**Background**

Laboratories that develop walking and balance software need a full-size bipedal humanoid robot to run it on. Their small robots can't carry useful loads or step over real obstacles. The work is walking, leaning, pushing and carrying, so the robot needs no gripping hands. The arms only push against things, and loads are strapped to their ends.

**Goals**

- Walk on dry, uneven ground and step up a 150 mm kerb with the full load.
- Carry 15 kg, 7.5 kg on each arm, also with both arms held out level. Each arm reaches at least 450 mm from the shoulder.
- Run for two hours at a mean of 240 W. The energy store is changed without tools.
- See what lies ahead and the ground for the next steps.
- Let a person beside the robot, and an attendant at a distance, each cut the power to the joints whatever the software does.

**Constraints**

- Standing height between 1.5 and 1.9 m; width at most 600 mm with the arms hanging, for workshop doors.
- Mass 55 kg without the load.
- Supply 48 V nominal, and never above 60 V DC anywhere.
- The robot hangs from a workshop hoist, load included, while new software is tried.
- 50 robots a year.
- The maker is a small machining firm that builds robots. Assembly is by hand with a small press. There is no tooling for large moulded, cast or forged pieces; small, simple moulds are possible.

The designer's answer:

## What one leg and one arm must hold

I estimate the links at 17.5 kg for trunk and head, 17.6 for each leg and 3.9 for each arm. That is 60.5 kg, already over the target, so I size the joints for 60.5 kg plus the 15 kg load.

- **Standing on one leg, hip roll:** trunk, arms and load, 40.3 kg at 128 mm, give 50.6 N m. The free leg, about 265 mm away, adds 45.8. Together 96 N m.
- **Standing on one bent leg:** with the shank leaning 28°, the knee holds 71.0 kg × 9.81 × 0.350 m × sin 28° = 114 N m.
- **Kerb:** the ankle lets the shank lean 39° at most, so with the weight above the ankle the knee needs 153 N m for a moment.
- **Level arm:** 7.5 kg × 9.81 × 0.49 m = 36 N m, and about 39 with the arm itself. Both arms put 78 N m into one hip.

## Twenty axes, with the weight kept high

Each leg has six axes: hip yaw, roll and pitch, knee, ankle pitch and roll. Each arm has four: shoulder pitch and roll, arm yaw, elbow. Waist and neck are rigid, since more drives would add mass that I don't have.

| Choice | Taken | Rejected |
|---|---|---|
| Reducer | Strain wave, 80 to 120:1 | Planetary, 10:1: the hip's 137 N m would need at least 14 N m from the motor, not 2 |
| Hip pitch drive | In the thigh, with a rod | On the hip axis: its 63 mm radius doesn't fit under the yaw bracket, 46 mm above the axis |
| Knee drive | 272 mm below the hip, with a rod | At the knee, 440 mm down: its 1.8 kg of bought parts alone add 0.22 kg m² to the swinging leg |
| Ankle | Two small drives in the calf, sharing both axes | One drive for each axis: push-off would need a 101 mm drive beside the foot |
| Torso | Plate frame with thin covers | Load-bearing moulded shell: needs a large mould |

## One drive in three diameters

All joints use the same stack: output hub, crossed roller bearing, strain-wave set, frameless motor, driver board and cap. Diameters are 74, 101 and 126 mm; the two smaller sizes also take a longer motor. Both encoder rings face the one driver board, so no sensor leads leave the drive. Usable torque is at most motor torque × ratio × 0.7, and within the reducer's limits.

| Axis | Needed, N m | Rated / peak, N m |
|---|---|---|
| Hip yaw | no standing load | 52 / 147 |
| Hip roll | 96 | 105 / 167 |
| Hip pitch | 78 | 137 / 330 |
| Knee | 114; 153 on the kerb | 117 / 186 |
| Ankle, both drives | push-off | 58 / 108 |
| Shoulder pitch, roll | 39 | 45 / 60 |
| Arm yaw, elbow | 23 | 29 / 54 |

## Rods that weaken toward the ends of travel

Hip and knee linkages are parallelograms with cranks of 55 and 45 mm. The controller limits the rods to 9 kN; their needle bearings stand 20 kN at rest. Beside the bearing a rod has 96 mm² of metal, so it sees about 94 MPa on average; fatigue at the eye's edge must still be worked out.

Torque falls as crank and rod line up:

- Hip at 95°: 9 kN × 55 mm × sin 19.8° = 168 N m.
- Knee when straight: 9 kN × 45 mm × sin 18.6° = 129 N m.

Both stay above rated. Each crank is one piece with its 16 mm pin. The rod pulls 6.5 mm from the crank's face, which gives 58.5 N m and about 145 MPa at the root, some 360 with the notch of its 0.5 mm fillet. That and the rolling needles call for hardened steel.

## A foot worked from the calf

Equal strokes of the two ankle rods pitch the foot, opposite strokes roll it. The foot hangs on a block with a 15 mm pitch axle and a roll pin that passes through it and locks it. The peak of 108 N m carries 75.5 kg at 146 mm ahead of the ankle; the toe is at 157. Push-off with the full load has no reserve: at the toe it would take 116 N m. Whether the shoulder's drives, 2 × 60 N m, fit the calf must be worked out.

## What each process asks of the shape

Fifty robots need 1,000 drives but only 50 to 200 of each limb piece, so nearly everything is cut from stock.

| Pieces | Material | Process and its demand |
|---|---|---|
| Drive noses, gear housings, hubs, shafts, tubes | 7075-T6 | Turned; round seats, then drilled |
| Motor housings, caps | 6061-T6 | Turned; lobes milled |
| Pelvis, hip brackets and crosses, thighs, shanks, feet | 7075-T6 | Milled; related bores in one set-up |
| Shoulder yokes and brackets, upper arms | 7075-T6 | Sawn, then milled |
| Hip and knee rods | 7075-T6 | Milled from flat bar |
| Hip and knee cranks; ankle axles and pins | 42CrMo4 | Milled or turned, hardened, ground |
| Hip and knee axles, lever pins | 100Cr6 | Turned, hardened, ground |
| Waist column; neck post | 7075-T6; 6061-T6 | Turned |
| Torso floor; walls and decks | 7075-T6; 6061-T6 | Milled from plate |
| Electronics tray | 6061-T6 | Laser-cut |
| Forearms | 6061-T6 tube | Sawn, cross-drilled |
| Shells, covers, battery bay | PA12 | Powder-printed; 2.5 mm covers |
| Soles; hand balls | Natural rubber | Laser-cut; pressed in a small mould |

Motors, reducers, bearings, rod ends, cameras, computers and the pack are bought.

## Power that three switches can cut

The pack holds 48 V × 10 Ah = 480 Wh. It is 54.6 V when full, and a braking chopper is to hold the rail under 58 V when the joints feed energy back. Current passes an 80 A fuse and two contactors in series to the distribution board. A radio stop, a button on the back and the chopper's thermal switch lie in series ahead of the coils of both contactors and the precharge relay, so any of them kills the drives. The computers stay on.

One chain of power and CAN leads runs down each limb from driver to driver. In the arm it passes the hollow shafts of shoulder pitch and arm yaw. At the hip it hangs in loops behind the leg, as slack for three axes.

One camera looks ahead from the head. Another sits in the pelvis on a wedge that tilts it 30° down, toward the next steps.

## Order of assembly and service

1. Build each drive from its nose backward.
2. Bolt waist column and yaw drives to the pelvis, then hip brackets, roll drives and hip crosses, which already hold their axles and rods.
3. Fit drives and cranks to the thigh frames; press the axles, and the pins that hold the rods, into the shanks, then fit their drives and feet.
4. Slip the rods over the crank pins and close each thigh with its outer plate.
5. Build the torso frame with bay, electronics and shoulders; lay the leads.
6. Close the shells, then fit neck cover, head and arms.

The pack slides out behind a door with two thumb screws. A drive's cap and output encoder ring come off to reach its board, whose three motor leads must then be unsoldered.

## Check against the brief

| Target | Verdict |
|---|---|
| Uneven ground, 150 mm kerb | To be tested; the knee needs 153 of 186 N m peak, or 157 once the robot weighs 62 kg |
| 15 kg, arms level | Met: 39 of 45 N m at the shoulder, with each load centred on the arm's end; the knee's heat under it is open, see 55 kg |
| Reach 450 mm | Met: 513 mm to the ball's tip |
| Two hours at 240 W | Missed with a worn pack: 480 Wh gives 2.0 h when new, with no reserve, but 480 Wh × 80% / 240 W = 1.6 h when worn. The pack must grow to 12.5 Ah, about 0.9 kg more: 600 Wh × 80% / 240 W = 2.0 h. The bay can't grow, so whether denser cells fit it must still be checked |
| Change without tools | Met: two thumb screws and a plug-in pack |
| View ahead and down | Ahead: met. Down: the 58° view starts 836 mm / tan 59° = 0.50 m before the pelvis camera; if walking tests show that to be too far, the wedge must be steeper |
| Stops beside the robot and at a distance | Met: button and radio stop each open two contactors in series, since a single one could weld shut and leave the drives live. The precharge relay bypasses only the first, and every start checks both for a weld |
| Height 1.5 to 1.9 m | Met: 1,713 mm |
| Width 600 mm | Met: 531 mm |
| 55 kg | Missed: about 60.5 kg by estimate, and the loop guards and the larger pack add 1 to 1.5 kg, which brings the bent knee to 117 N m, all of its rated torque, and hip roll to about 98 of 105, so both drives' heat in those stances must be tested; too hot a knee needs the hip's 100:1 gear. I know no cheap cure: can you accept 62 kg? |
| Under 60 V | To be tested: 54.6 V from the pack; the chopper must hold 58 V when several joints brake at once. Its 2 ohm resistor takes 58² / 2 = 1,682 W, but only 500 J at once; the drivers must limit the feedback to both |
| Hoist | Met for 77 kg at rest, changes and load included: two eyes rated at 140 kg each, pulled straight up from a 252 mm spreader bar; catching a fall is to be tested |
| 50 a year, no large tooling | Tooling: met, only the hand balls need a mould. Number: not shown; the hours for 1,000 drives must be worked out |

Of these weak spots only the caps fit the brief; the loops and the pelvis must change, and the others must be tested or worked out:

- There are no brakes, so the robot sinks when stopped. When the rail falls below 30 V, each driver shorts its motor through its lower transistors, held on by the charge left in the rail. That slows it; how long it lasts is to be tested. It can still topple, so a hoist line, its catch tested, must hold it whenever anyone is within its fall.
- The drive caps aren't sealed, which limits it to dry ground.
- The thighs are 43 mm apart and limit inward roll; how much uneven ground needs must be worked out.
- The hip loops can snag, and a torn lead drops the robot. They need a flexible guard, tried over the hip's full travel.
- With an 8 mm floor the pelvis would see about 400 MPa at the hip's peak torque. Repeated, that cracks 7075, so the floor is 12 mm thick: 400 MPa × (8/12)² = 178 MPa at the peak, and 74 at rated torque. 7075 bears about 160 MPa for 500 million reversals, so the peaks still use up its life. Where the yaw drives' screw heads are sunk, the floor is 8 mm again and up to 400 MPa may return: it must be thickened there, by an amount to be worked out. All this is an estimate still to be tested.

The model that follows has neither the loop guards nor the thicker pelvis nor the larger pack yet. I can't release it before the guards' shape is worked out and tried, and the hoist line's catch, the shorted motors, the chopper and the pelvis have passed their tests. Release also waits for a larger pack that fits, and for your answer on 62 kg.

design.py (build123d, millimetres) builds the pieces and their assembly, and ends with product, the parts list, where each made piece names the folder of its shop programs. Part 1 of 5:

FILE: design.py
"""Full-size walking humanoid: twenty strain-wave drives in three sizes, rod-driven hips, knees and ankles, ball-ended arms."""

import functools
import math
from bisect import bisect
from collections import defaultdict
from itertools import accumulate
from types import SimpleNamespace

from build123d import *


# Trunk pieces: x forward, y to the left, z up from the hip axes.
# Limb pieces: x forward, y up, z to the right, with the origin on the link's upper joint. Leg pieces are drawn for the left leg.
# Drive pieces: z from the output face back to the cap.

# Skeleton
THIGH, SHANK, ANKLE_HEIGHT = 440, 350, 45
HIP_SPAN, LEG_OFFSET, HIP_YAW_X = 256, 12, 14  # each leg hangs LEG_OFFSET outside its yaw and roll axes
SHOULDER_SPAN, SHOULDER_Z = 416, 540
UPPER_ARM, FOREARM = 190, 300
RIGHT, LEFT = 1, -1
SIDES = {RIGHT: "right", LEFT: "left"}
POSE = {RIGHT: {"hip pitch": 16, "knee": 87, "ankle pitch": 33, "elbow": 36},
        LEFT: {"hip pitch": 26, "knee": 54, "ankle pitch": 28, "elbow": 29}}
RANGES = {"hip yaw": (-60, 60), "hip roll": (-30, 60), "hip pitch": (-20, 95), "knee": (0, 135), "ankle pitch": (-39, 39), "ankle roll": (-15, 15),
          "shoulder pitch": (-160, 170), "shoulder roll": (-22, 140), "arm yaw": (-150, 150), "elbow": (-15, 131)}  # from upright standing; the controller keeps the limbs apart

# Fits and screws. Cap screws are class 12.9 and button screws 10.9; those in metal are set with medium thread lock.
PILOT_PLAY, SPIGOT_PLAY, RUNNING_PLAY, BOND, LEAD, EDGE = 0.03, 0.08, 0.06, 0.04, 0.5, 0.3
PRESS, RING_FIT = 0.03, 0.02  # off the hole: for needle cups and for pins that are ground h6 to suit them, and the N7 seats of ball bearings
JOURNAL_FIT = 0.01  # k5, for the inner ring that turns with the rotor
PITCH = {2: 0.4, 2.5: 0.45, 3: 0.5, 4: 0.7, 5: 0.8, 6: 1, 8: 1.25}  # ISO 261 coarse
CLEAR = {2.5: 2.9, 3: 3.4, 4: 4.5, 5: 5.5, 6: 6.6}  # ISO 273 medium
CAP_HEAD = {2.5: (4.5, 2), 3: (5.5, 2.5), 4: (7, 3), 5: (8.5, 4), 6: (10, 5)}  # ISO 4762: head, key
BUTTON_HEAD = {3: (5.7, 1.65, 2), 4: (7.6, 2.2, 2.5), 6: (10.5, 3.3, 4)}  # ISO 7380: head, height, key
TAPPING_D, TAPPING_PILOT = 2.9, 2.3
SPRING_PIN, SPRING_PINS = 3.5, {"Output pin": 10, "Housing pin": 10, "Mounting pin": 18, "Thigh pin": 16, "Forearm pin": 32}  # ISO 8752, in drilled holes
LEG_CABLE, LIMB_CABLE, BEND = 7, 4.5, 3.1  # down to the knee; in shanks and arms; the least bend radius, in diameters
CLIP_BAND, CLIP_WIDTH, CLIP_REACH = 1.2, 10, 10.5
WALL, SEAM = 2.5, 0.4  # printed covers


def polar(radius, angle, centre=(0, 0)):
    return (centre[0] + radius * math.cos(math.radians(angle)), centre[1] + radius * math.sin(math.radians(angle)))


def bolt_circle(pcd, count, start=0, centre=(0, 0)):
    return [polar(pcd / 2, start + 360 * k / count, centre) for k in range(count)]


def grid(across, up, centre=(0, 0)):
    return [(centre[0] + i * across / 2, centre[1] + j * up / 2) for i, j in ((-1, -1), (1, -1), (1, 1), (-1, 1))]


# Drive modules
NOSE_Z, ROLLER_Z, SPIGOT, DISC = 2, 5, 2, 2.5
PILOT = 3.5  # how far the pilot of a link or column enters its seat; 2.7 of it bear, past both lead-ins
SHIM, OUTPUT_PIN_DEPTH, LIP_GRIP = 0.15, 4, 0.3
NIP = 0.2  # left between nose and gear housing, so that their screws squeeze the roller bearing's split ring
DOWEL_DEPTH, DOWEL_SUNK = 7, 0.2  # spring pins carry the reducer's torque across that gap, and at hip and knee on into the thigh
NOSE_SCREW, NOSE_SCREW_LENGTH, NOSE_SCREW_SUNK = 2.5, 8, 2.7
ROTOR_SHIM = 0.5  # picked for 0.02 to 0.05 of end play: the front bearing takes the wave generator's pull, the rear one its push
BOARD, BOARD_RIM, BOARD_BOSS, BOSS_BLEND, LEAD_HOLE, CAP_WALL, CAP_FLANGE = 1.6, 1, 3, 5.5, 2, 1.5, 3
CODE_RING, CODE_HUB, CODE_LIP, CODE_SCREW, CODE_SCREW_Z = 1.5, (3, 4.8), 0.8, 2, 2.9  # the output ring's hub: wall and height
CODE_PAIRS, CODE_TRACKS, SENSOR, SENSOR_GAP = 32, 3.6, 0.9, 0.4  # the poles are so fine that each sensor feels only its own ring
TRANSISTOR, BRIDGE_PITCH, BRIDGE_INSET = (6, 5, 0.75), 6.2, 6  # cooled from both sides; the six of a bridge stand in a row, so far inside the outer motor leads
GAP_PAD, GAP_PAD_SQUEEZE = 1, 0.25  # between them and a boss in the cap
PLUG_LENGTH, PLUG_CORNER, PLUG_PLAY, PLUG_PIN_X = 12, 3, 0.3, -10
PLUG = SimpleNamespace(name="Plug", width=13, height=6, pin=1.8, poles=7.8, cable=LIMB_CABLE, amperes=15)
LEG_PLUG = SimpleNamespace(name="Leg plug", width=16, height=7.5, pin=2.2, poles=9, cable=LEG_CABLE, amperes=30)
LEAD_PLATE, LEAD_TIE = 1.2, 8  # the strain relief's sheet, and its tie's distance from the plugs


class Drive(SimpleNamespace):
    """The sizes of one module, and the stations along its axis that follow from them."""

    def __init__(self, **sizes):
        super().__init__(**{"motor_name": sizes["name"], "stretch": 0, "dowel_proud": 0, **sizes}, sizes=sizes)
        self.roller_top = ROLLER_Z + self.roller[2]
        self.gear_z = self.roller_top + SPIGOT
        self.cup_z = self.roller_top + DISC
        self.hub_top = self.roller_top - self.disc_sunk - SHIM
        self.tube_flange_z = self.cup_z + self.boss_height
        self.spline_z = self.cup_z + self.cup_depth
        self.shim_z = self.spline_z - ROTOR_SHIM
        self.spline_top = self.spline_z + self.spline_width
        self.motor_z = self.spline_top + self.gear_screw + SPIGOT + 0.5
        self.coil_z = self.spline_top + 1
        self.stack_z = self.coil_z + self.coil_end
        self.stack_top = self.stack_z + self.stack
        self.coil_top = self.stack_top + self.coil_end
        self.rotor_z = self.stack_z - 1
        self.wall_top = self.coil_top + 3.5
        self.rear_bearing_top = self.wall_top - 1
        self.rear_bearing_z = self.rear_bearing_top - self.rear_bearing[2]
        self.cap_z = self.wall_top + 1
        self.board_z = self.wall_top + 3.5
        self.board_top = self.board_z + BOARD
        self.motor_ring_z = self.board_z - SENSOR - SENSOR_GAP - CODE_RING
        self.output_ring_z = self.board_top + SENSOR + SENSOR_GAP
        self.sensor_r = CODE_PAIRS * self.pole / math.pi - CODE_TRACKS / 2
        self.code_ring = round(2 * (self.sensor_r + CODE_TRACKS))
        self.code_hub = self.front_bearing[0] + 2 * CODE_HUB[0]
        self.length = self.wall_top + 11
        self.tube_top = self.output_ring_z + CODE_HUB[1] - CODE_LIP
        self.flange = self.mount_pcd + self.outside - self.tie_pcd
        self.coil_radii = (self.stator_bore / 2 + 1.3, self.stator / 2 - 2)
        half_step = 180 / self.bolts
        first = 0 if self.bolts == 6 else half_step
        self.mount_holes = bolt_circle(self.mount_pcd, self.bolts, first)
        self.output_holes = bolt_circle(self.output_pcd, self.bolts, first)
        self.cup_holes = bolt_circle(self.cup_pcd, self.bolts, first + half_step)
        self.pin_holes = bolt_circle(self.hub - 2 * SPRING_PIN, 2, 90)
        self.spline_holes = bolt_circle(self.spline_pcd, 12)
        self.tie_holes, self.nose_holes = (bolt_circle(pcd, 3, 90) if self.bolts == 6 else bolt_circle(pcd, 4, 45) for pcd in (self.tie_pcd, self.mount_pcd))
        self.dowel_holes = bolt_circle(self.mount_pcd, self.bolts // 2, half_step - first)
        self.board_holes = bolt_circle(self.board - 7, 2, 45)
        self.fan_pads = [(x, 10 - self.board / 2) for x in (0, 2.5) if self.fan]
        self.lead_holes = [polar(sum(self.coil_radii) / 2, angle) for angle in (160, 180, 200)]
        self.bridge_x = round(self.lead_holes[0][0] + BRIDGE_INSET, 1)
        self.transistors = [(self.bridge_x, (2.5 - k) * BRIDGE_PITCH) for k in range(6) if self.cooled]
        self.gap_pad = (TRANSISTOR[0] + 2, math.ceil(6 * BRIDGE_PITCH))
        self.sink_z = self.board_top + TRANSISTOR[2] + GAP_PAD - GAP_PAD_SQUEEZE

    def stretched(self, stack, **sizes):
        """The same module round a longer motor."""
        return Drive(**{**self.sizes, "stack": stack, "stretch": stack - self.stack, **sizes})

    def piece(self, kind):
        return f"{self.motor_name if kind in MOTOR_PIECES else self.name} {kind}"


def side_by_side(plug):
    """Sockets for the leads in and out: plug, angle, offset."""
    return [(plug, 0, way * (plug.width + 1) / 2) for way in (1, -1)]


MOTOR_PIECES = ("motor housing", "cable tube", "rotor shaft", "stator", "windings", "rotor")
BALL_BEARINGS = {(10, 19, 5): 6800, (12, 21, 5): 6801, (15, 24, 5): 6802, (17, 26, 5): 6803, (20, 32, 7): 6804}
SMALL = Drive(name="Small", outside=74, nose=60, mount_z=12, mount_pcd=67, tie_pcd=67, rim_screw=3, tie_length=30, tie_depth=7.5, mount_length=18, bolts=6,
              hub=38, pilot=15, pilot_bore=12, seal=48, output_pcd=23, output_screw=4, roller=(30, 55, 10), roller_pitch=42.1, roller_grams=(71, 49), disc_sunk=1,
              frame=17, spline=60, spline_width=6.5, spline_pcd=54, pitch_circle=43.2, cup_depth=21.5, boss=27, boss_height=3.5, cup_bore=11, cup_pcd=19,
              gear_screw=3, cup_screw_length=14, spline_screw_length=12, generator_bore=23, gear_grams=(75, 30, 40),
              stator=50, stator_bore=35, stack=14, coil_end=4, rotor_bore=26, motor="0.42 N m, 1.2 peak, wound for 5000 rpm", amperes=5.8, motor_grams=(69, 43, 49),
              front_bearing=(10, 19, 5), rear_bearing=(15, 24, 5), cable_bore=8, board=56, dome=60, pole=1.28, plug_r=30, sockets=side_by_side(PLUG), cooled=False, fan=False)
MEDIUM = Drive(name="Medium", outside=101, nose=85, mount_z=14, mount_pcd=93, tie_pcd=93, rim_screw=4, tie_length=30, tie_depth=12, mount_length=25, bolts=8,
               hub=58, pilot=30, pilot_bore=20, seal=70, output_pcd=41, output_screw=5, roller=(50, 80, 13), roller_pitch=64.3, roller_grams=(157, 113), disc_sunk=3,
               frame=25, spline=85, spline_width=10, spline_pcd=75, pitch_circle=63.5, cup_depth=22, boss=40, boss_height=5.5, cup_bore=20, cup_pcd=30,
               gear_screw=4, cup_screw_length=20, spline_screw_length=20, generator_bore=28, gear_grams=(210, 84, 120),
               stator=70, stator_bore=51, stack=10, coil_end=5, rotor_bore=40, motor="0.75 N m, 2.1 peak, wound for 5600 rpm", amperes=11.5, motor_grams=(89, 103, 66),
               front_bearing=(12, 21, 5), rear_bearing=(17, 26, 5), cable_bore=10, board=80, dome=84, pole=1.5, plug_r=44, sockets=side_by_side(LEG_PLUG), cooled=True, fan=False)
LARGE = Drive(name="Large", outside=126, nose=96, mount_z=14, mount_pcd=104, tie_pcd=118, rim_screw=4, tie_length=35, tie_depth=10, mount_length=25, bolts=8, dowel_proud=6,
              hub=68, pilot=36, pilot_bore=28, seal=80, output_pcd=50, output_screw=6, roller=(60, 90, 13), roller_pitch=74.2, roller_grams=(173, 127), disc_sunk=1,
              frame=32, spline=110, spline_width=14, spline_pcd=100, pitch_circle=81.3, cup_depth=24, boss=52, boss_height=7, cup_bore=26, cup_pcd=40,
              gear_screw=5, cup_screw_length=20, spline_screw_length=25, generator_bore=32, gear_grams=(445, 178, 255),
              stator=94, stator_bore=70, stack=15, coil_end=6, rotor_bore=58, motor="2.1 N m, 5.9 peak, wound for 4800 rpm", amperes=27, motor_grams=(225, 221, 150),
              front_bearing=(15, 24, 5), rear_bearing=(20, 32, 7), cable_bore=12, board=104, dome=109, pole=1.5, plug_r=56, sockets=[(LEG_PLUG, 0, 0), (LEG_PLUG, 90, 0), (PLUG, 180, 0)], cooled=True, fan=True)
SHOULDER = SMALL.stretched(18, motor_name="Shoulder", motor="0.54 N m, 1.5 peak, wound for 5000 rpm", amperes=7.5, motor_grams=(95, 43, 61), tie_length=35)
ROLL = MEDIUM.stretched(18, motor_name="Roll", motor="1.25 N m, 3.5 peak, wound for 5600 rpm", amperes=19, motor_grams=(182, 103, 110), tie_length=40)

GEARS = {"Small": {100: "Small"}, "Shoulder": {120: "Shoulder"}, "Medium": {100: "Medium"}, "Roll": {120: "Roll"}, "Large": {100: "Large", 80: "Knee"}}

# Pivots of hip and knee: full-complement needle cups on the axles and on the rods' pins
AXLE, AXLE_BORE, AXLE_BEARING, PIVOT_BOSS = 20, 12, (20, 26, 12), 34
PIN, PIN_BORE, PIN_BEARING, PIN_WASHER = 16, 9, (16, 22, 12), (6.4, 20, 1.5)
COLLAR, COLLAR_DEPTH = 3, 1.5  # axles and lever pins are pressed home against a sunk collar, so much larger than they
CIRCLIP, CIRCLIP_GROOVE, CIRCLIP_LAND = (20, 1), (21, 1.1), 1.5  # DIN 472, over the collar of each lever pin
PIN_SUNK = CIRCLIP_LAND + CIRCLIP_GROOVE[1]
HUB_HALF, WASHER, PLATE = 18, 1, 8
CHEEK_IN = HUB_HALF + WASHER
CHEEK_OUT = CHEEK_IN + PLATE
BOSS_OUT = CHEEK_IN + AXLE_BEARING[2]
ROD_EYE, LEVER_EYE, ROD_WIDTH, ROD_GAP = 15, 13, 14, 0.5
CRANK_THICK, CRANK_SUNK = 11, 6.5
LEG_OUTPUT_Z = CHEEK_OUT - LARGE.mount_z
CRANK_Z = LEG_OUTPUT_Z - SHIM - CRANK_THICK
ROD_Z = CRANK_Z - ROD_GAP - PIN_BEARING[2]
ROD_SLOT = (ROD_Z - ROD_GAP, CRANK_Z)
CRANK_PIN, PIN_ROOT = ROD_SLOT[1] - ROD_SLOT[0], 0.5
PIVOT_CAP, PIVOT_CAP_THICK, PIVOT_CAP_PCD = 50, 5.5, 42

# Pelvis and hip
HIP_BRACKET_Y, HIP_BRACKET_BACK, HIP_BRACKET_NOSE, HIP_BRACKET_CORNER, HIP_SCREW_RELIEF = (46, 58), 10, 42, 36, 1
HIP_WEB_Z, HIP_WEB_EDGE, HIP_WEB_ROOT = (47, 53), [(-57, -12), (-38, 21), (14, HIP_BRACKET_Y[0])], 10.5
HIP_RECESS, YAW_SCREW_SUNK = (56, 2), 7  # room under the bracket for the thigh's lug as the leg rolls out
YAW_OUTPUT_Z = HIP_BRACKET_Y[1]
PELVIS_FLOOR = YAW_OUTPUT_Z + MEDIUM.mount_z
PELVIS_Z, PELVIS_X, PELVIS_HALF, PELVIS_CORNER, PELVIS_WALL = (PELVIS_FLOOR - PLATE, 98), (-58, 76), HIP_SPAN / 2 + 56, 44, 4
PELVIS_CABLE_Y, PELVIS_CLIP_AT = 60, (-41, 91)
PELVIS_UNDER = 4  # the pelvis's floor is so much thicker than PLATE, against fatigue; the screw heads below are sunk in it
CABLE_WAY_HALF, RIM_ROOT = 12, 10  # the gaps in the pelvis's rim are rounded into its floor
ROLL_OUTPUT_X, ROLL_FLANGE, ROLL_FLANGE_THICK = -61, 84, 9
CROSS_BACK = ROLL_OUTPUT_X + ROLL_FLANGE_THICK
CROSS_FLANGE, CROSS_HOLES, CROSS_PILOT = 60, grid(48, 48), 20
HIP_CRANK, HIP_LEVER_ANGLE = 55, 23
HIP_LEVER = polar(HIP_CRANK, HIP_LEVER_ANGLE)
WAIST, WAIST_BORE, WAIST_PILOT, WAIST_PCD, WAIST_AT = 70, 43, 47, 57, (6, 0)
IMU, IMU_AT, IMU_PITCH = (22, 44, 12), (-42, 0), 36
CAMERA, CAMERA_PITCH = (25, 90, 25), 45
CAMERA_WINDOW_HALF = CAMERA[1] / 2 + 1
WEDGE_X, WEDGE_HALF, WEDGE_TOE, CAMERA_TILT, WEDGE_SCREWS = (50, 72), 38, 4, 30, [(55, y) for y in (-33, 33)]  # the pelvis camera looks down at the next steps
WEDGE_TOP = Plane(Pos(sum(WEDGE_X) / 2, 0, WEDGE_TOE + (WEDGE_X[1] - WEDGE_X[0]) / 2 * math.tan(math.radians(CAMERA_TILT))) * Rot(0, CAMERA_TILT, 0))

# Thigh
HIP_DRIVE_AT, KNEE_DRIVE_AT, THIGH_BULGE, THIGH_WALL = (-4, -127), (4, -272), 67, 8
HIP_LUG, KNEE_LUG = 26, 28
KNEE_CRANK, KNEE_LEVER_ANGLE, KNEE_EYE = 45, 70, 16
KNEE_STOP, KNEE_STOP_AT = 16, (-10, -390.5)  # the shank's lever meets this post 2 degrees past straight, and its neck 3 degrees past the full fold
KNEE_LEVER = polar(KNEE_CRANK, KNEE_LEVER_ANGLE)
HIP_ROD, KNEE_ROD = math.dist((0, 0), HIP_DRIVE_AT), math.dist((0, -THIGH), KNEE_DRIVE_AT)
THIGH_SCREWS = [polar(THIGH_BULGE - THIGH_WALL / 2, angle, centre) for centre, angles in ((HIP_DRIVE_AT, (140, 205)), (KNEE_DRIVE_AT, (165, 225))) for angle in angles] + [(63.5, -208), (65, -300), (60, -368), KNEE_STOP_AT]
THIGH_PINS = [polar(THIGH_BULGE - THIGH_WALL / 2, angle, centre) for centre, angle in ((HIP_DRIVE_AT, 172), (KNEE_DRIVE_AT, 195))] + [(63.5, -320)]
THIGH_COVER_SCREWS = [(0, -46), (-30, -202), (48, -198), (-8, -364)]
THIGH_COVER_TOP, THIGH_COVER_EDGE = LEG_OUTPUT_Z + LARGE.length + WALL + 2, 12
THIGH_COVER_ENDS = [((0, 0, HIP_LUG), (-3, -80, 30)), ((18, -370, 40), (10, -324, 42))]  # arcs at the rim and at the crown
THIGH_FAN_AT, KNEE_SPACER = (22, -374), (4.3, 8, 18)
KNEE_CABLE_Z = HUB_HALF + KNEE_SPACER[2] + CLIP_BAND + LIMB_CABLE / 2
THIGH_CLIP_SCREW, THIGH_SPACER = (-CLIP_REACH, -378), (*KNEE_SPACER[:2], HUB_HALF + KNEE_SPACER[2] - CHEEK_OUT)
THIGH_INLET_Z, TIE_TONGUE, TIE_REACH = LEG_OUTPUT_Z + LARGE.board_top + LEG_PLUG.height / 2, (8, 5), THIGH_BULGE + 5
THIGH_VENTS_X, THIGH_VENTS_Z = (12, 28), range(66, 109, 7)
THIGH_FAN, TORSO_FAN = (30, 10, 24), (60, 15, 50)  # frame, depth, screw pitch

# Shank, ankle and foot
ANKLE_DRIVES = {"upper": ((3, -96), -1), "lower": ((3, -173), 1)}  # centre, and the side of the crank: the upper one is outside, where it folds past the thigh
CALF, CALF_HALF, BLADE_HALF, SHANK_CABLE_AT, SHANK_CABLE_HOLE = 41, 35, 12, (22, -49), 15
KNEE_CABLE_ANGLE, KNEE_CLIP_R = -62, 44  # the shank's lead crosses the knee on its axis
KNEE_CLIP_SCREW = polar(CLIP_REACH, KNEE_CABLE_ANGLE + 90, polar(KNEE_CLIP_R, KNEE_CABLE_ANGLE))
ARM_PLATE = 6
ANKLE_OUTPUT_Z = CALF_HALF - ARM_PLATE + SMALL.mount_z
ANKLE_CRANK, STUD_BOSS, HEEL_ANGLE, HEEL_HALF, HEEL_POST_HALF = 48, 6, 175, 38, 27
HEEL = polar(ANKLE_CRANK, HEEL_ANGLE)
ANKLE_CROSS, ANKLE_CROSS_HEIGHT, ANKLE_AXLE, ANKLE_PIN, ANKLE_JOURNAL = 30, 23, 15, 10, 12  # pin and block: the roll pin passes through the pitch axle
ANKLE_AXLE_HOLE, ANKLE_AXLE_SLOT, ANKLE_WASHER, ANKLE_SCREW, BUSH_WALL = ANKLE_PIN + 0.4, (4.5, 1.5), (5.3, 15, 1.2), (5, 10), 1  # the washer is ISO 7093
FORK_IN = ANKLE_CROSS / 2 + WASHER
FORK_OUT, FORK_RADIUS = FORK_IN + PLATE, 12
ANKLE_PIN_HALF = FORK_OUT + 0.5
STUD_REACH, STUD_BALL, ROD_END_LENGTH, ROD_END_THREAD, ANKLE_ROD_D, ROD_THREAD, ROD_ENGAGED = 10, 14, 36, 16, 8, 22, 12
ANKLE_ROD_SPLAY = ANKLE_OUTPUT_Z + PLATE + STUD_BOSS - HEEL_HALF
ANKLE_RODS = {which: math.hypot(math.dist(at, (0, -SHANK)), ANKLE_ROD_SPLAY) - 2 * (ROD_END_LENGTH - ROD_ENGAGED) for which, (at, _) in ANKLE_DRIVES.items()}
SOLE, HEEL_X, TOE_X = 4, -70, 157
FOOT_Y = (SOLE - ANKLE_HEIGHT, SOLE + PLATE - ANKLE_HEIGHT)
INSTEP = [(34, -30, 30, -20, 20, 3, 0), (70, -38, 38, -18, 18, 3, 0), (110, -41, 41, -19, 19, 3, 0), (155, -41, 41, -22, 22, 3, 0)]
INSTEP_SCREWS = [(0, 55), (0, 120)]

# Arm
ARM_REACH, ARM_LUG, STRAP = 54, 22, 40  # from the shoulder's centre to the pitch and yaw outputs
ARM_RING = SMALL.outside / 2
STRAP_THICK, STRAP_BLEND, ARM_RIM, ARM_RIM_HEIGHT = 12, 6.5, 40, 10
SHOULDER_ROLL_X, ROOT_FILLET = 38, 3
YOKE_WIDTH, YOKE_BASE, YOKE_STEP_X = 60, 11, -3.5  # behind the step the base is thinner, and the cable leaves over it
STRAP_Z = ARM_RING + 0.5
ELBOW_OUTPUT_Z = STRAP_Z + SMALL.mount_z
FOREARM_D, FOREARM_WALL, FOREARM_SOCKET, FOREARM_BLOCK, FOREARM_TOP, FOREARM_PIN_Y = 25, 2, (-44, -72), 32, -48, -60
HAND_BALL, HAND_SOCKET = 46, 6

# Torso: rows of height, back (x, y), flank (rear x, front x, y) and front (x, y, height)
TORSO = [(124, -96, 85, -72, 56, 112, 93, 40, 124), (350, -110, 85, -72, 56, 112, 118, 40, 345), (430, -110, 85, -72, 56, 112, 120, 40, 404),
         (484, -110, 100, -62, 52, 152, 121, 44, 412), (555, -106, 100, -56, 49, 152, 86, 48, 520), (596, -98, 90, -50, 46, 152, 52, 50, 596), (632, -86, 24, -62, -10, 52, 16, 24, 632)]
TORSO_CREASE, TORSO_SEAM_X, SHOULDER_OPENING = 7, 0, 78
FLOOR_Z, SHOULDER_DECK_Z, TOP_DECK_Z = 148, 488, 580
WALL_X, WALL_Y, WALL_SCREWS_X, SHOULDER_DECK_X = (-60, 47), 98, (-44, -5, 41), (-52, 46)
SHOULDER_OUTPUT_Y = SHOULDER_SPAN / 2 - ARM_REACH
SHOULDER_PLATE_THICK, SHOULDER_PLATE_WIDTH, SHOULDER_SCREWS_X = 10, 84, (-35, 35)
SHOULDER_PLATE_Y = SHOULDER_OUTPUT_Y - SMALL.mount_z + ARM_PLATE
SHELL_SCREWS = {"front": [(10, z) for z in (215, 260, 305)], "rear": [(-52, z) for z in (180, 400)]}
SPEAKER, SPEAKER_AT = (40, 5.5), (4, 395)
EYE_BOLT_Y, EYE_BOSS = 126, 26
TRAY, TRAY_Z, TRAY_SCREWS_Z = 3, (160, 480), (175, 320, 465)
COMPUTERS = {"Computer": ((100, 100, 28), (0, 370)), "GPU computer": ((100, 80, 28), (0, 268))}
POWER_BOARD, POWER_BOARD_AT, SPACER = (120, 80), (0, 420), 5
POWER_BOARD_HOLES = grid(POWER_BOARD[0] - 10, POWER_BOARD[1] - 10)
POWER_PLUGS = {"supply": (0, -38, -90), "right leg": (58, -18, 0), "left leg": (-58, -18, 180), "right arm": (58, 18, 0), "left arm": (-58, 18, 180), "bus": (0, 38, 90)}
POWER_PINS = {"supply": (3.2, (-9, -3.4), 3.3), "leg": (LEG_PLUG.pin, (PLUG_PIN_X,), LEG_PLUG.poles / 2), "arm": (PLUG.pin, (PLUG_PIN_X,), PLUG.poles / 2)}  # hole, places along the plug, half the pole pitch
BLADE_FUSE = (44, 14, 16)
SWITCHGEAR = {"Contactor": ((56, 40, 38), (0, 300)), "Converter": ((70, 34, 22), (0, 184)), "Second contactor": ((56, 40, 38), (21, 350)), "Chopper fuse": (BLADE_FUSE, (52, 320)),
              "Precharge relay": ((44, 20, 18), (-38, 218)), "Precharge resistor": ((44, 16, 14), (-38, 256))}  # behind the tray
FUSES = {"Fuse": ((56, 20, 20), (34, 182)), "Computer fuse": (BLADE_FUSE, (-38, 182)), "Precharge fuse": (BLADE_FUSE, (-38, 202))}  # on its front, where a hand reaches them
FUSE_WINDOW = (14, 54, 205, 223)
WALL_UNITS = {"Braking chopper": ((70, 60, 18), LEFT), "Radio stop": ((70, 40, 18), RIGHT)}
WALL_UNIT_AT = (-20, 448)  # high above the pack, where the wall is solid and takes the chopper's heat
WALL_UNIT_SCREWS = bolt_circle(WALL_UNITS["Braking chopper"][0][0] - 8, 2, 0, WALL_UNIT_AT)
BATTERY, BATTERY_X, BAY_WALL = (80, 150, 180), -90, 3
BATTERY_Z, BATTERY_PLAY, BATTERY_LEAD = FLOOR_Z + PLATE + 8, 0.6, 2
BAY_FRONT, BATTERY_PLUG, BATTERY_PLUG_Z = BATTERY_X + BATTERY_PLAY + BATTERY[0], (40, 20, 12), 235
SOCKET_X, SOCKET_DEPTH, SOCKET_FLANGE, SOCKET_SCREWS = BAY_FRONT + 9, 6, 2.5, [(y, BATTERY_PLUG_Z) for y in (-30, 30)]
POLES, CONTACT, CONTACT_HEAD = (8, -8), 6, (10, 3)  # plus and minus
DOOR_POCKETS, DOOR_PAD = ((168, 215, 5), (221, 272, 8), (278, 332, 11)), (60, 40, 12)  # the pad is drawn free; the pack squeezes it by 28%
BAY_MIDDLE = -43
BAY_SCREWS, BAY_SLEEVE = grid(54, 172, (BAY_MIDDLE, 0)), (4.3, 7, 6)  # the screws are tightened on sleeves, not on the plastic
BAY_TIES, BAY_LUG = [(BAY_MIDDLE + x, 340) for x in (-9, 9)], (34, 16)  # the bay's top is screwed to both walls
DOOR_SCREWS, DOOR_GRIP = [(y, BATTERY_Z + BATTERY[2] / 2) for y in (-82, 82)], 13  # the knurled heads stand clear of the back
STOP_AT, STOP_WALL, TORSO_FANS_AT = (-50, 444), 5.5, [(y, 385) for y in (-40, 40)]
BACK_X = TORSO[1][1]
STOP_X, STOP_BODY, STOP_SEAT = BACK_X - 1, 28, 44  # the whole head stands clear of the back, open to a palm and to fingers all round

# Neck and head; rows of height, back, front and the two sides
NECK, NECK_BORE, NECK_PILOT, NECK_PCD, NECK_AT = 42, 22, 25, 33, (-35, 0)
NECK_COVER = [(52, 632), (43, 650), (35, 678), (29, 751.9)]
HEAD = [(650, 12, 68, -20, 20, 2.2), (690, -25, 86, -42, 42, 2.2), (730, -58, 94, -58, 58, 2.2), (755, -75, 94, -65, 65, 2.3), (780, -88, 95, -70, 70, 2.3), (808, -94, 94, -72, 72, 2.3), (878, -94, 90, -72, 72, 2.3)]
CROWN, HEAD_BASE_Z, THROAT_X, CHIN = 58, 752, -1, (74, 665)
HEAD_SEAM = [(-120, 808), (-22, 800), (11, 748)]
BULKHEAD_X, BULKHEAD_HALF, EAR_SCREWS_Z = -8, 55, (798, 815)
HEAD_CAMERA_AT, HEAD_SHELF_Z = (59, 0), (774, 778)
PANE, PANE_RADIUS, PANE_ANGLE, PANE_HEIGHT, PANE_CORNER, PANE_LEDGE = 1, 64, 86, 36, 8, 3  # leaves the camera its 87 x 58 degrees
PANE_AT = (29.5, 0, HEAD_SHELF_Z[1] + CAMERA[2] / 2)
M4_WASHER = (4.3, 9, 0.8)  # ISO 7089
EYE_RING, EYE_X, EYE_Z = (34, 22, 4), 88, 748


# ---------------------------------------------------------------- features

UP, DOWN = (Align.CENTER, Align.CENTER, Align.MIN), (Align.CENTER, Align.CENTER, Align.MAX)


def outline(*circles):
    """Arcs (x, y, radius) joined by tangents, anticlockwise; a negative radius is a hollow."""
    tangents = []
    for (x0, y0, r0), (x1, y1, r1) in zip(circles, circles[1:] + circles[:1]):
        normal = math.degrees(math.atan2(y1 - y0, x1 - x0) - math.acos((r0 - r1) / math.hypot(x1 - x0, y1 - y0)))
        tangents.append((polar(r0, normal, (x0, y0)), polar(r1, normal, (x1, y1)), normal))
    with BuildSketch() as sketch:
        with BuildLine():
            for k, (x, y, r) in enumerate(circles):
                (_, arrive, before), (leave, onward, after) = tangents[k - 1], tangents[k]
                turn = (after - before) % 360 if r > 0 else -((before - after) % 360)
                ThreePointArc(arrive, polar(r, before + turn / 2, (x, y)), leave)
                Line(leave, onward)
        make_face()
    return sketch.sketch


def hollow(a, b, radius):
    """The hollow arc that leads from arc a to arc b of an outline."""
    span, near, far = math.dist(a[:2], b[:2]), a[2] + radius + 0.2, b[2] + radius + 0.2
    angle = math.atan2(b[1] - a[1], b[0] - a[0]) - math.acos((span ** 2 + near ** 2 - far ** 2) / (2 * span * near))
    return (*polar(near, math.degrees(angle), a), -radius)


def polygon(corners, radius=0):
    with BuildSketch() as sketch:
        with BuildLine():
            Polyline(*corners, close=True)
        make_face()
        if radius:
            fillet(sketch.vertices(), radius)
    return sketch.sketch


def rectangle(x0, x1, y0, y1, radius=0):
    (x0, x1), (y0, y1) = sorted((x0, x1)), sorted((y0, y1))
    return polygon([(x0, y0), (x1, y0), (x1, y1), (x0, y1)], radius)


def discs(points, d):
    with BuildSketch() as sketch:
        with Locations(*points):
            Circle(d / 2)
    return sketch.sketch


def lug(radius, reach, width, angle, centre=(0, 0)):
    """A round end whose flanks run out to a square foot of that width, reach away at that angle."""
    flank = math.degrees(math.atan2(width / 2, reach) + math.acos(radius / math.hypot(reach, width / 2)))
    foot = polar(reach, angle, centre)
    first, last = polar(radius, angle + flank, centre), polar(radius, angle - flank, centre)
    with BuildSketch() as sketch:
        with BuildLine():
            ThreePointArc(first, polar(-radius, angle, centre), last)
            Polyline(last, polar(width / 2, angle - 90, foot), polar(width / 2, angle + 90, foot), first)
        make_face()
    return sketch.sketch


def inset(corners, by):
    """The corners of an anticlockwise polygon whose sides have moved inward."""
    moved = []
    for before, corner, after in zip(corners[-1:] + corners, corners, corners[1:] + corners[:1]):
        a, b = (Vector(q[1] - p[1], p[0] - q[0]).normalized() for p, q in ((before, corner), (corner, after)))
        point = Vector(corner) - (a + b) * (by / (1 + a.dot(b)))
        moved.append((point.X, point.Y))
    return moved


def about(centre, points):
    return [(centre[0] + x, centre[1] + y) for x, y in points]


def swapped(points):
    return [(v, u) for u, v in points]


def pad(sketch, start, end, plane=Plane.XY, mode=Mode.ADD):
    extrude(plane.offset(start) * sketch, end - start, dir=plane.z_dir, mode=mode)


def pocket(sketch, start, end, plane=Plane.XY):
    pad(sketch, start, end, plane, Mode.SUBTRACT)


def turned(*profile, mode=Mode.ADD):
    """Revolves corners (diameter, z) about z; a third number chamfers that corner."""
    corners, points = [Vector(p[0] / 2, p[1]) for p in profile], []
    for k, corner in enumerate(corners):
        neighbours = (corners[k - 1], corners[(k + 1) % len(corners)])
        points += [corner + (n - corner).normalized() * profile[k][2] for n in neighbours] if len(profile[k]) > 2 else [corner]
    revolve(Plane.XZ * polygon(points), Axis.Z, mode=mode)


def holes(points, d, start, end, plane=Plane.XY, lead=0):
    """Holes from start to end along the plane's normal, with a lead-in at the start."""
    with Locations(*[plane.location * Location((u, v, start), (180 * (end > start), 0, 0)) for u, v in points]):
        Cylinder(d / 2, abs(end - start), align=DOWN, mode=Mode.SUBTRACT)
        if lead:
            Cone(d / 2, d / 2 + lead, lead, align=DOWN, mode=Mode.SUBTRACT)


def seat(centre, d, start, end, plane=Plane.XY):
    holes([centre], d, start, end, plane, LEAD)


def tapped(points, d, start, end, plane=Plane.XY):
    """Blind threads; the tap drill goes two pitches deeper."""
    holes(points, d, start, end, plane)
    holes(points, d - PITCH[d], start, end + math.copysign(2 * PITCH[d], end - start), plane)


def output_face(drive, start, end, plane=Plane.XY, centre=(0, 0), turn=list):
    """Pilot, cable hole, pin holes and bolt circle of a link that sits on a drive's output at start."""
    tip, radius = start - math.copysign(PILOT, end - start), (drive.pilot - PILOT_PLAY) / 2
    with Locations(plane.location * Location((*centre, start), (180 * (end > start), 0, 0))):
        Cylinder(radius, PILOT - EDGE, align=UP)
        with Locations((0, 0, PILOT - EDGE)):
            Cone(radius, radius - EDGE, EDGE, align=UP)
    holes([centre], drive.pilot_bore, tip, end, plane)
    holes(about(centre, turn(drive.pin_holes)), SPRING_PIN, start, end, plane)
    holes(about(centre, turn(drive.output_holes)), CLEAR[drive.output_screw], start, end, plane)


def mount_face(drive, start, end, plane=Plane.XY, centre=(0, 0), turn=list):
    """Pilot bore and bolt circle of a link that carries a drive's housing at start."""
    seat(centre, drive.nose, start, end, plane)
    holes(about(centre, turn(drive.mount_holes)), CLEAR[drive.rim_screw], start, end, plane)
    if drive.dowel_proud:
        holes(about(centre, turn(drive.dowel_holes)), SPRING_PIN, start, end, plane)


def handed(part, side):
    with BuildPart() as piece:
        add(part)
        if side == RIGHT:
            mirror(about=Plane.XY, mode=Mode.REPLACE)
    return piece.part


# ---------------------------------------------------------------- sculpted bodies

def rib(x, y0, y1, z0, z1, n, mid, slope, side):
    """The outline across X at x: y0 to y1 wide at height mid, z0 to z1 high. n: 2 an ellipse, 3 full, 6 nearly square; (above, below) if they differ. Both halves lean in from mid by slope, the draft."""
    y, half, edges = (y0 + y1) / 2, (y1 - y0) / 2, []
    for high, power in zip((z1 - mid, z0 - mid), n if isinstance(n, tuple) else (n, n)):
        if abs(high) < 1e-6:
            edges.append(Edge.make_line((x, y1, mid), (x, y0, mid)))
            continue
        lean = min(slope * abs(high), 0.6 * half)
        turns = [k * math.pi / 400 for k in range(401)]
        rise = [abs(math.sin(t)) ** (2 / power) if 0 < k < 400 else 0 for k, t in enumerate(turns)]
        fine = [Vector(x, y + (half - lean * r) * math.copysign(abs(math.cos(t)) ** (2 / power), math.cos(t)), mid + high * r) for t, r in zip(turns, rise)]
        run = [0, *accumulate((b - a).length for a, b in zip(fine, fine[1:]))]
        spots = [(bisect(run, s := run[-1] * k / 12) - 1, s) for k in range(1, 12)]
        points = [fine[0], *(fine[i] + (fine[i + 1] - fine[i]) * ((s - run[i]) / (run[i + 1] - run[i])) for i, s in spots), fine[-1]]
        ways = [Vector(0, -lean, way * high).normalized() * (run[-1] / 12) for way in (1, -1)]
        edges.append(Edge.make_spline(points, ways, parameters=list(range(13)), scale=False))
    return Wire([edges[side < 0], Edge.make_line((x, y0, mid), (x, y1, mid))] if side else edges)


def rounded(s, depth, how):
    """Rows that close the end s over depth: a "dome", a barrel about "y" or "z" (which narrows at its tip, for draft), or "flat" with an edge of that radius."""
    x, y0, y1, z0, z1, n, mid = s
    y, out = (y0 + y1) / 2, []
    for f in (0.12, 0.2, 0.3, 0.4, 0.5, 0.6, 0.7, 0.8, 0.87, 0.93, 0.97, 0.99, 1):
        fy, fz = {"dome": (f, f), "y": (1, f), "z": (f, 1 - (1 - f) ** 4 * 1.3), "flat": (1, 1)}[how]
        edge = abs(depth) * (1 - f) * (how == "flat")
        out.append((x + depth * (1 - math.sqrt(1 - f * f)), y + (y0 - y) * fy + edge, y + (y1 - y) * fy - edge, mid + (z0 - mid) * fz + edge, mid + (z1 - mid) * fz - edge, n, mid))
    return out


def even(rows):
    """Rows at even steps, on curves that pass through the given ones and never overshoot them: a loft through uneven sections bulges."""
    flat = [(*r[:5], *(r[5] if isinstance(r[5], tuple) else (r[5], r[5])), r[6]) for r in rows]
    steps = [math.hypot(b[0] - a[0], max(abs(v - u) for u, v in zip(a[1:5], b[1:5]))) for a, b in zip(flat, flat[1:])]
    rates = [[(v - u) / h for u, v in zip(a, b)] for a, b, h in zip(flat, flat[1:], steps)]
    slopes = [rates[0], *([2 * p * q / (p + q) if p * q > 0 else 0 for p, q in zip(a, b)] for a, b in zip(rates, rates[1:])), rates[-1]]
    out, count = [], min(max(round(sum(steps) / 15), 20), 40)
    for i in range(count):
        s, k = i * sum(steps) / (count - 1), 0
        while k < len(steps) - 1 and s > steps[k]:
            s, k = s - steps[k], k + 1
        t, h = s / steps[k], steps[k]
        r = [(1 + 2 * t) * (1 - t) ** 2 * a + t * (1 - t) ** 2 * h * p + t * t * (3 - 2 * t) * b + t * t * (t - 1) * h * q for a, b, p, q in zip(flat[k], flat[k + 1], slopes[k], slopes[k + 1])]
        out.append((*r[:5], (r[5], r[6]), r[7]))
    return out


def laid(rows, wall, start, end, past):
    rows = [(*r[:5], r[5] if len(r) > 5 else 2.5, r[6] if len(r) > 6 else (r[3] + r[4]) / 2) for r in rows]
    if wall:
        slope = lambda k, i: (rows[min(k + 1, len(rows) - 1)][i] - rows[max(k - 1, 0)][i]) / (rows[min(k + 1, len(rows) - 1)][0] - rows[max(k - 1, 0)][0])
        rows = [(r[0], *(r[i] + wall * math.hypot(1, slope(k, i)) * (1 if i % 2 else -1) for i in range(1, 5)), *r[5:]) for k, r in enumerate(rows)]
    for way, how in ((1, start), (-1, end)):
        first, rest = (rows[0], rows[1:]) if way > 0 else (rows[-1], rows[-2::-1])
        first = (first[0] + way * (wall if how else -past * bool(wall)), *first[1:])
        rows = ((rounded(first, way * max(how[0] - wall, 1), how[1]) if how else [first]) + rest)[::way]
    return even(rows)


def sculpted(rows, wall=0.0, start=None, end=None, side=0, past=1.0, draft=0, at=Plane.XY):
    """A smooth solid along X through rows (x, y0, y1, z0, z1, n, mid); n and mid may be left off; mid = z0 (a flat bottom) is for solid bodies with square or dome ends only.
    start, end: (depth, "dome", "y", "z" or "flat") closes that end inside the first or last x, round or with an edge radius, and the next row lies further in than depth; None cuts it square and leaves it open.
    With wall: the room inside, which runs past an open end. side: 1 or -1 gives only what lies above or below mid; a room then reaches 1 past it, so that a half shell is the one less the other. at: where X, Y and Z lie."""
    rows = [(*r[:6], r[6] - side * bool(wall)) for r in laid(rows, wall, start, end, past)]
    near = [(rows[max(k - 1, 0)], rows[min(k + 1, len(rows) - 1)]) for k in range(len(rows))]
    steep = [min(math.hypot(1, max(abs(b[1] - a[1]), abs(b[2] - a[2])) / (b[0] - a[0])), 4) for a, b in near]
    return Solid.make_loft([at * rib(*r, math.tan(math.radians(draft)) * s, side) for r, s in zip(rows, steep)])


# ---------------------------------------------------------------- drive module: made pieces

def lobed(d):
    """The motor end of a module: a drum with a rib for each tie screw."""
    drum, arcs = (0, 0, d.dome / 2 + 0.5), []
    for x, y in d.tie_holes:
        lobe = (x, y, (d.outside - d.tie_pcd) / 2 - EDGE)
        arcs += [drum, hollow(drum, lobe, 6), lobe, hollow(lobe, drum, 6)]
    return outline(*arcs)


def make_nose(d):
    with BuildPart() as nose:
        turned((d.seal, NOSE_Z, EDGE), (d.nose - SPIGOT_PLAY, NOSE_Z, LEAD), (d.nose - SPIGOT_PLAY, d.mount_z), (d.flange, d.mount_z, EDGE),
               (d.flange, d.gear_z - NIP, EDGE), (d.roller[1], d.gear_z - NIP, LEAD), (d.roller[1], ROLLER_Z), (d.seal, ROLLER_Z))
        holes(d.mount_holes, CLEAR[d.rim_screw], d.gear_z, d.mount_z)
        holes(d.dowel_holes, SPRING_PIN, d.gear_z, d.mount_z)
        holes(d.nose_holes, CLEAR[NOSE_SCREW], d.gear_z, d.mount_z)
        holes(d.nose_holes, CAP_HEAD[NOSE_SCREW][0] + 0.3, d.mount_z, d.mount_z + NOSE_SCREW_SUNK)
    return nose.part


def make_gear_housing(d):
    cup_room, spigot = round(d.pitch_circle + 2.5), d.roller[1] - PILOT_PLAY
    collar = d.motor_z - 14
    waist = [(d.spline + 4, d.gear_z, EDGE), (d.spline + 4, collar), (d.outside, collar, EDGE)] if d.flange < d.outside else [(d.outside, d.gear_z, EDGE)]
    with BuildPart() as housing:
        turned((cup_room, d.roller_top, EDGE), (spigot, d.roller_top, EDGE), (spigot, d.gear_z), *waist,
               (d.outside, d.motor_z, EDGE), (d.spline, d.motor_z, LEAD), (d.spline, d.spline_z), (cup_room, d.spline_z, EDGE))
        tapped(d.mount_holes, d.rim_screw, d.gear_z, d.gear_z + 3 * d.rim_screw + 0.5)
        tapped(d.spline_holes, d.gear_screw, d.spline_z, d.spline_top - d.spline_screw_length - 1.5)
        tapped(d.nose_holes, NOSE_SCREW, d.gear_z, d.gear_z + NOSE_SCREW_LENGTH - 1)
        tapped(d.tie_holes, d.rim_screw, d.motor_z, d.motor_z - d.tie_depth)
        holes(d.dowel_holes, SPRING_PIN, d.gear_z, d.gear_z + DOWEL_DEPTH)
    return housing.part


def board_room(d):
    """The hollow under the driver board, which rests on its bare rim and on the bosses of its two screws."""
    rim, arcs = d.board / 2 - BOARD_RIM, []
    for x, y in d.board_holes:
        near, far, span = rim - BOSS_BLEND + 0.01, BOARD_BOSS + BOSS_BLEND + 0.01, math.hypot(x, y)
        at, beside = math.degrees(math.atan2(y, x)), math.degrees(math.acos((span ** 2 + near ** 2 - far ** 2) / (2 * span * near)))
        arcs += [(0, 0, rim), (*polar(near, at - beside), BOSS_BLEND), (x, y, -BOARD_BOSS), (*polar(near, at + beside), BOSS_BLEND)]
    return outline(*arcs)


def make_motor_housing(d):
    spigot, front, coil_room, wall_z = d.spline - SPIGOT_PLAY, d.motor_z - SPIGOT, d.stator - 2, d.coil_top + 1
    bearing, ledge = d.rear_bearing[1], d.dome - 2 * CAP_WALL - 0.1
    with BuildPart() as housing:
        turned((d.stator, front, LEAD), (spigot, front, EDGE), (spigot, d.motor_z), (d.outside, d.motor_z, EDGE), (d.outside, d.cap_z),
               (ledge, d.cap_z), (ledge, d.board_z, EDGE), (d.board - 14, d.board_z), (d.board - 14, d.wall_top), (bearing - 2, d.wall_top),
               (bearing - 2, d.rear_bearing_top), (bearing - RING_FIT, d.rear_bearing_top), (bearing - RING_FIT, d.rear_bearing_z, EDGE), (bearing + 5, d.rear_bearing_z),
               (bearing + 5, wall_z), (coil_room, wall_z), (coil_room, d.stack_top), (d.stator, d.stack_top))
        pocket(discs([(0, 0)], d.outside + 2) - lobed(d), d.motor_z + 2, d.cap_z)
        holes(d.tie_holes, CLEAR[d.rim_screw], d.cap_z, d.motor_z)
        pocket(board_room(d), d.wall_top, d.board_z)
        holes(d.lead_holes, 3.4, d.board_z, wall_z)
        tapped(d.board_holes, 2.5, d.board_z, d.board_z - 5.5)
    return housing.part


def plug_notch(d, plug, offset, end):
    half = abs(offset) + plug.width / 2 + PLUG_PLAY
    return rectangle(d.plug_r - PLUG_LENGTH - PLUG_PLAY, end, -half, half, PLUG_CORNER + PLUG_PLAY)


def lead_tongue(d):
    """Half the width of a drive's two leads."""
    plug, _, offset = d.sockets[0]
    return offset + plug.cable / 2


def make_lead_plate(d):
    """Lies under two tie screws; both leads are tied to its tongue, so that their flexing doesn't reach the plugs."""
    ears, tongue, (plug, _, offset) = [d.tie_holes[0], d.tie_holes[-1]], lead_tongue(d), d.sockets[0]
    with BuildPart() as plate:
        with BuildSketch():
            SlotArc(Edge.make_three_point_arc(ears[0], (d.tie_pcd / 2, 0), ears[1]), d.outside - d.tie_pcd)
            add(rectangle(d.plug_r - LEAD_TIE, d.plug_r + LEAD_TIE + 4, -tongue, tongue, 1.5))
            Circle(d.dome / 2 + PLUG_PLAY, mode=Mode.SUBTRACT)
            Rectangle(2 * (d.plug_r + PLUG_PLAY), 2 * (offset + PLUG_PLAY) + plug.width, mode=Mode.SUBTRACT)
        extrude(amount=LEAD_PLATE)
        holes(ears, CLEAR[d.rim_screw], LEAD_PLATE, 0)
    return plate.part


def round_cap(d):
    room = d.dome - 2 * CAP_WALL
    with BuildPart() as cap:
        turned((room, d.cap_z, EDGE), (d.outside, d.cap_z), (d.outside, d.cap_z + CAP_FLANGE), (d.dome, d.cap_z + CAP_FLANGE), (d.dome, d.length, LEAD),
               (d.code_hub + 0.5, d.length, EDGE), (d.code_hub + 0.5, d.length - CAP_WALL), (room, d.length - CAP_WALL))
        if d.cooled:  # this boss takes the bridge's heat
            pad(polygon(grid(*d.gap_pad, (d.bridge_x, 0)), 1), d.sink_z, d.length - CAP_WALL)
    return cap.part


def make_drive_cap(d):
    with BuildPart() as cap:
        add(round_cap(d))
        pad(lobed(d), d.cap_z, d.length, mode=Mode.INTERSECT)
        for plug, angle, offset in d.sockets:
            pocket(Rot(0, 0, angle) * plug_notch(d, plug, offset, d.outside), d.cap_z, d.length)
        if d.fan:
            pocket(rectangle(-2.5, 5, -d.outside, d.fan_pads[0][1] + 3, 3.5), d.cap_z, d.length)
        holes(d.tie_holes, CLEAR[d.rim_screw], d.cap_z + CAP_FLANGE, d.cap_z)
    return cap.part


def make_output_hub(d):
    with BuildPart() as hub:
        turned((d.pilot, 0, LEAD), (d.hub - PILOT_PLAY, 0, EDGE), (d.hub - PILOT_PLAY, ROLLER_Z, EDGE), (d.roller[0], ROLLER_Z),
               (d.roller[0], d.hub_top, LEAD), (d.cup_bore, d.hub_top, LEAD), (d.cup_bore, PILOT + LEAD, EDGE), (d.pilot, PILOT + LEAD))
        holes(d.pin_holes, SPRING_PIN, 0, OUTPUT_PIN_DEPTH)
        tapped(d.output_holes, d.output_screw, 0, d.output_screw + 7)
        tapped(d.cup_holes, d.gear_screw, d.hub_top, d.tube_flange_z + DISC - d.cup_screw_length - 1.5)
    return hub.part


def make_clamp_disc(d):
    """Clamps the roller bearing's inner ring; its step is faced to suit the measured ring."""
    low, high, body = d.hub_top + SHIM, d.cup_z - SHIM, d.roller[0] - 0.2
    with BuildPart() as disc:
        turned((d.cup_bore, low, EDGE), (body, low, EDGE), (body, d.roller_top), (d.hub, d.roller_top, EDGE), (d.hub, high, EDGE), (d.cup_bore, high, EDGE))
        holes(d.cup_holes, CLEAR[d.gear_screw], high, low)
    return disc.part


def make_cable_tube(d):
    """Clamps the flexspline, shields the cable from the rotor and brings the output's angle back to the driver board."""
    journal, pilot, front, back = d.front_bearing[0], d.cup_bore - PILOT_PLAY, d.roller_top - d.disc_sunk - 3, d.tube_top
    with BuildPart() as tube:
        turned((d.cable_bore, front, EDGE), (pilot, front, EDGE), (pilot, d.tube_flange_z), (d.boss, d.tube_flange_z, EDGE), (d.boss, d.tube_flange_z + DISC, EDGE),
               (journal + 3, d.tube_flange_z + DISC), (journal + 3, d.shim_z), (journal, d.shim_z), (journal, back, EDGE), (d.cable_bore, back, 0.1))
        holes(d.cup_holes, CLEAR[d.gear_screw], d.tube_flange_z, d.tube_flange_z + DISC)
    return tube.part

def make_rotor_shaft(d):
    bore, journal, back = d.front_bearing[0] + 1, d.rear_bearing[0] + JOURNAL_FIT, d.motor_ring_z + CODE_RING
    rotor_seat, seat_top, bearing_top = d.rotor_bore - BOND, d.rotor_z + 8, d.spline_z + d.front_bearing[2]
    bearing_seat, generator_seat = d.front_bearing[1] - RING_FIT, d.generator_bore - BOND
    with BuildPart() as shaft:
        turned((bearing_seat, d.spline_z, EDGE), (generator_seat, d.spline_z, EDGE), (generator_seat, d.spline_top), (d.generator_bore + 3, d.spline_top),
               (d.generator_bore + 3, d.rotor_z - 2), (d.rotor_bore + 3, d.rotor_z - 2, EDGE), (d.rotor_bore + 3, d.rotor_z), (rotor_seat, d.rotor_z), (rotor_seat, seat_top, LEAD),
               (journal + 2, seat_top), (journal + 2, d.rear_bearing_z), (journal, d.rear_bearing_z), (journal, back, EDGE), (bore, back, EDGE),
               (bore, bearing_top + 1), (d.front_bearing[1] - 2, bearing_top + 1), (d.front_bearing[1] - 2, bearing_top), (bearing_seat, bearing_top))
    return shaft.part


def make_driver_board(d):
    with BuildPart() as board:
        Cylinder(d.board / 2, BOARD, align=UP)
        holes([(0, 0)], d.front_bearing[0] + 1, BOARD, 0)
        holes(d.board_holes, 2.7, BOARD, 0)
        holes(d.lead_holes, LEAD_HOLE, BOARD, 0)
        for plug, angle, offset in d.sockets:
            holes([polar(offset + way * plug.poles / 2, angle + 90, polar(d.plug_r + PLUG_PIN_X, angle)) for way in (1, -1)], plug.pin, BOARD, 0)
    return board.part


# ---------------------------------------------------------------- drive module: bought pieces

def make_ring(bore, outside, width, edge=EDGE):
    with BuildPart() as ring:
        turned((bore, 0, edge), (outside, 0, edge), (outside, width, edge), (bore, width, edge))
    return ring.part


def make_roller_outer_ring(d):
    (_, outside, width), track, half = d.roller, d.roller_pitch + 0.5, d.roller[2] / 4
    with BuildPart() as ring:
        turned((track, 0), (outside, 0, LEAD), (outside, width, LEAD), (track, width), (track, 3 * half), (track + 2 * half, 2 * half), (track, half))
    return ring.part


def make_roller_inner_ring(d):
    (bore, _, width), track, half = d.roller, d.roller_pitch + 0.4, d.roller[2] / 4
    with BuildPart() as ring:  # the row of crossed rollers is one ridge
        turned((bore, 0, LEAD), (track - 1, 0), (track - 1, half), (track, half), (track + 2 * half, 2 * half), (track, 3 * half), (track - 1, 3 * half), (track - 1, width), (bore, width, LEAD))
    return ring.part


def ball_track(bore, outside, width, play=0):
    """The inner ring's shoulders and groove; the row of balls is one ridge of the outer ring"""
    land, depth = bore + 0.32 * (outside - bore) + play, width / 10
    return [(land, 0, EDGE), (land, width / 2 - depth), (land - 2 * depth, width / 2), (land, width / 2 + depth), (land, width, EDGE)]


def make_bearing_inner_ring(bore, outside, width):
    with BuildPart() as ring:
        turned((bore, 0, EDGE), *ball_track(bore, outside, width), (bore, width, EDGE))
    return ring.part


def make_bearing_outer_ring(bore, outside, width):
    with BuildPart() as ring:
        turned((outside, 0, EDGE), (outside, width, EDGE), *ball_track(bore, outside, width, 0.1)[::-1])
    return ring.part


def make_circular_spline(d):
    with BuildPart() as ring:  # the fine teeth are smooth faces
        turned((d.pitch_circle + 0.1, d.spline_z), (d.spline, d.spline_z, LEAD), (d.spline, d.spline_top, EDGE), (d.pitch_circle + 0.1, d.spline_top))
        holes(d.spline_holes, d.gear_screw + 0.5, d.spline_top, d.spline_z)
    return ring.part


def make_flexspline(d):
    cup, skin, low = d.pitch_circle - 0.3, d.pitch_circle / 80, d.cup_z + 0.4
    with BuildPart() as spline:
        turned((d.cup_bore, d.cup_z), (d.boss, d.cup_z), (d.boss, low), (cup, low, 3 * skin), (cup, d.spline_top), (cup - 3 * skin, d.spline_top),
               (cup - 3 * skin, d.spline_z), (cup - 2 * skin, d.spline_z - 1), (cup - 2 * skin, low + skin, 2.5 * skin), (d.boss, low + skin), (d.boss, d.tube_flange_z), (d.cup_bore, d.tube_flange_z, LEAD))
        holes(d.cup_holes, d.gear_screw + 0.5, d.tube_flange_z, d.cup_z)
    return spline.part


def make_wave_generator(d):
    race, balls = 0.95 * d.pitch_circle, 0.82 * d.pitch_circle
    with BuildPart() as plug:
        turned((d.generator_bore, d.spline_z, LEAD), (race, d.spline_z, EDGE), (race, d.spline_top, EDGE), (balls + 3, d.spline_top), (balls + 3, d.spline_top - 2),
               (balls - 3, d.spline_top - 2), (balls - 3, d.spline_top), (d.generator_bore, d.spline_top, LEAD))
    return plug.part


def make_friction_shim(d):
    with BuildPart() as shim:
        pad(discs([(0, 0)], d.boss), 0, SHIM)
        holes([(0, 0)], d.cup_bore + 0.4, SHIM, 0)
        holes(d.cup_holes, d.gear_screw + 0.5, SHIM, 0)
    return shim.part


def make_crank_shim():
    with BuildPart() as shim:
        pad(discs([(0, 0)], LARGE.hub - 1), 0, SHIM)
        holes([(0, 0)], LARGE.pilot + 2 * LEAD, SHIM, 0)
        holes(LARGE.output_holes, CLEAR[LARGE.output_screw], SHIM, 0)
        holes(LARGE.pin_holes, SPRING_PIN + 0.5, SHIM, 0)
    return shim.part


def make_gap_pad(d):
    with BuildPart() as filler:  # drawn free; the transistors squeeze it by a quarter
        pad(polygon(grid(*d.gap_pad), 1), 0, GAP_PAD)
    return filler.part


def make_transistor():
    with BuildPart() as switch:
        Box(*TRANSISTOR, align=UP)
    return switch.part


def make_rotor_shim(d):
    return make_ring(d.front_bearing[0] + 0.1, d.front_bearing[0] + 2.5, ROTOR_SHIM, 0.05)


def make_stator(d):
    with BuildPart() as stack:
        turned((d.stator_bore, d.stack_z), (d.stator - BOND, d.stack_z, LEAD), (d.stator - BOND, d.stack_top, LEAD), (d.stator_bore, d.stack_top))
        with Locations((0, 0, d.stack_z)), PolarLocations(d.stator_bore / 2, 18, 10):
            Box(2.4, 1.2, d.stack, align=UP, mode=Mode.SUBTRACT)  # slot mouths
    return stack.part


def make_windings(d):
    inner, outer = (2 * r for r in d.coil_radii)
    with BuildPart() as coils:
        for root, tip in ((d.stack_z, d.coil_z), (d.stack_top, d.coil_top)):
            turned((inner, root), (outer, root), (outer, tip, 1), (inner, tip, 1))
            with Locations((0, 0, tip)), PolarLocations((inner + outer) / 4, 18, 10):
                Box(outer - inner, 1, 1.5 * d.coil_end, mode=Mode.SUBTRACT)  # between the coils
        pad(discs(d.lead_holes, LEAD_HOLE - 0.1), d.coil_top, d.board_top)  # the three phase leads
    return coils.part


def make_rotor(d):
    outside, top = d.stator_bore - 1.2, d.stack_top + 1
    with BuildPart() as rotor:
        turned((d.rotor_bore, d.rotor_z, LEAD), (outside, d.rotor_z), (outside, top), (d.rotor_bore, top))
        with Locations((0, 0, d.rotor_z)), PolarLocations(outside / 2, 20):
            Box(4, 0.5, top - d.rotor_z, align=UP, mode=Mode.SUBTRACT)  # between the magnets
    return rotor.part


def make_output_seal(d):
    lip, back = d.hub - LIP_GRIP, ROLLER_Z - 0.5
    with BuildPart() as seal:
        turned((lip + 2, NOSE_Z), (d.seal, NOSE_Z), (d.seal, back, EDGE), (d.seal - 3, back), (d.seal - 3, NOSE_Z + 1), (lip + 3, NOSE_Z + 1), (lip + 1.5, back), (lip, back), (lip, back - 1))
    return seal.part


def make_motor_encoder_ring(d):
    """Its hub is pushed home on the rear bearing's inner ring, which sets the gap to the sensor and holds the ring square while the glue cures."""
    bore, hub, foot = d.rear_bearing[0] + BOND, d.rear_bearing[0] + 2.5, d.rear_bearing_top - d.motor_ring_z
    with BuildPart() as ring:
        turned((bore, foot, EDGE), (hub, foot), (hub, 0), (d.code_ring, 0, 0.1), (d.code_ring, CODE_RING, 0.1), (bore, CODE_RING))
    return ring.part


def make_output_encoder_ring(d):
    """The shoulder in its hub rests on the end of the cable tube and sets the gap to the sensor. A set screw holds it, so that it comes off to free the driver board."""
    bore, top = d.front_bearing[0] + PILOT_PLAY, CODE_HUB[1]
    with BuildPart() as ring:
        turned((bore, 0, EDGE), (d.code_ring, 0), (d.code_ring, CODE_RING), (d.code_hub, CODE_RING), (d.code_hub, top, EDGE),
               (d.cable_bore + 0.1, top, EDGE), (d.cable_bore + 0.1, top - CODE_LIP), (bore, top - CODE_LIP))
        holes([(0, CODE_SCREW_Z)], CODE_SCREW, d.code_hub, 0, Plane.YZ)
    return ring.part
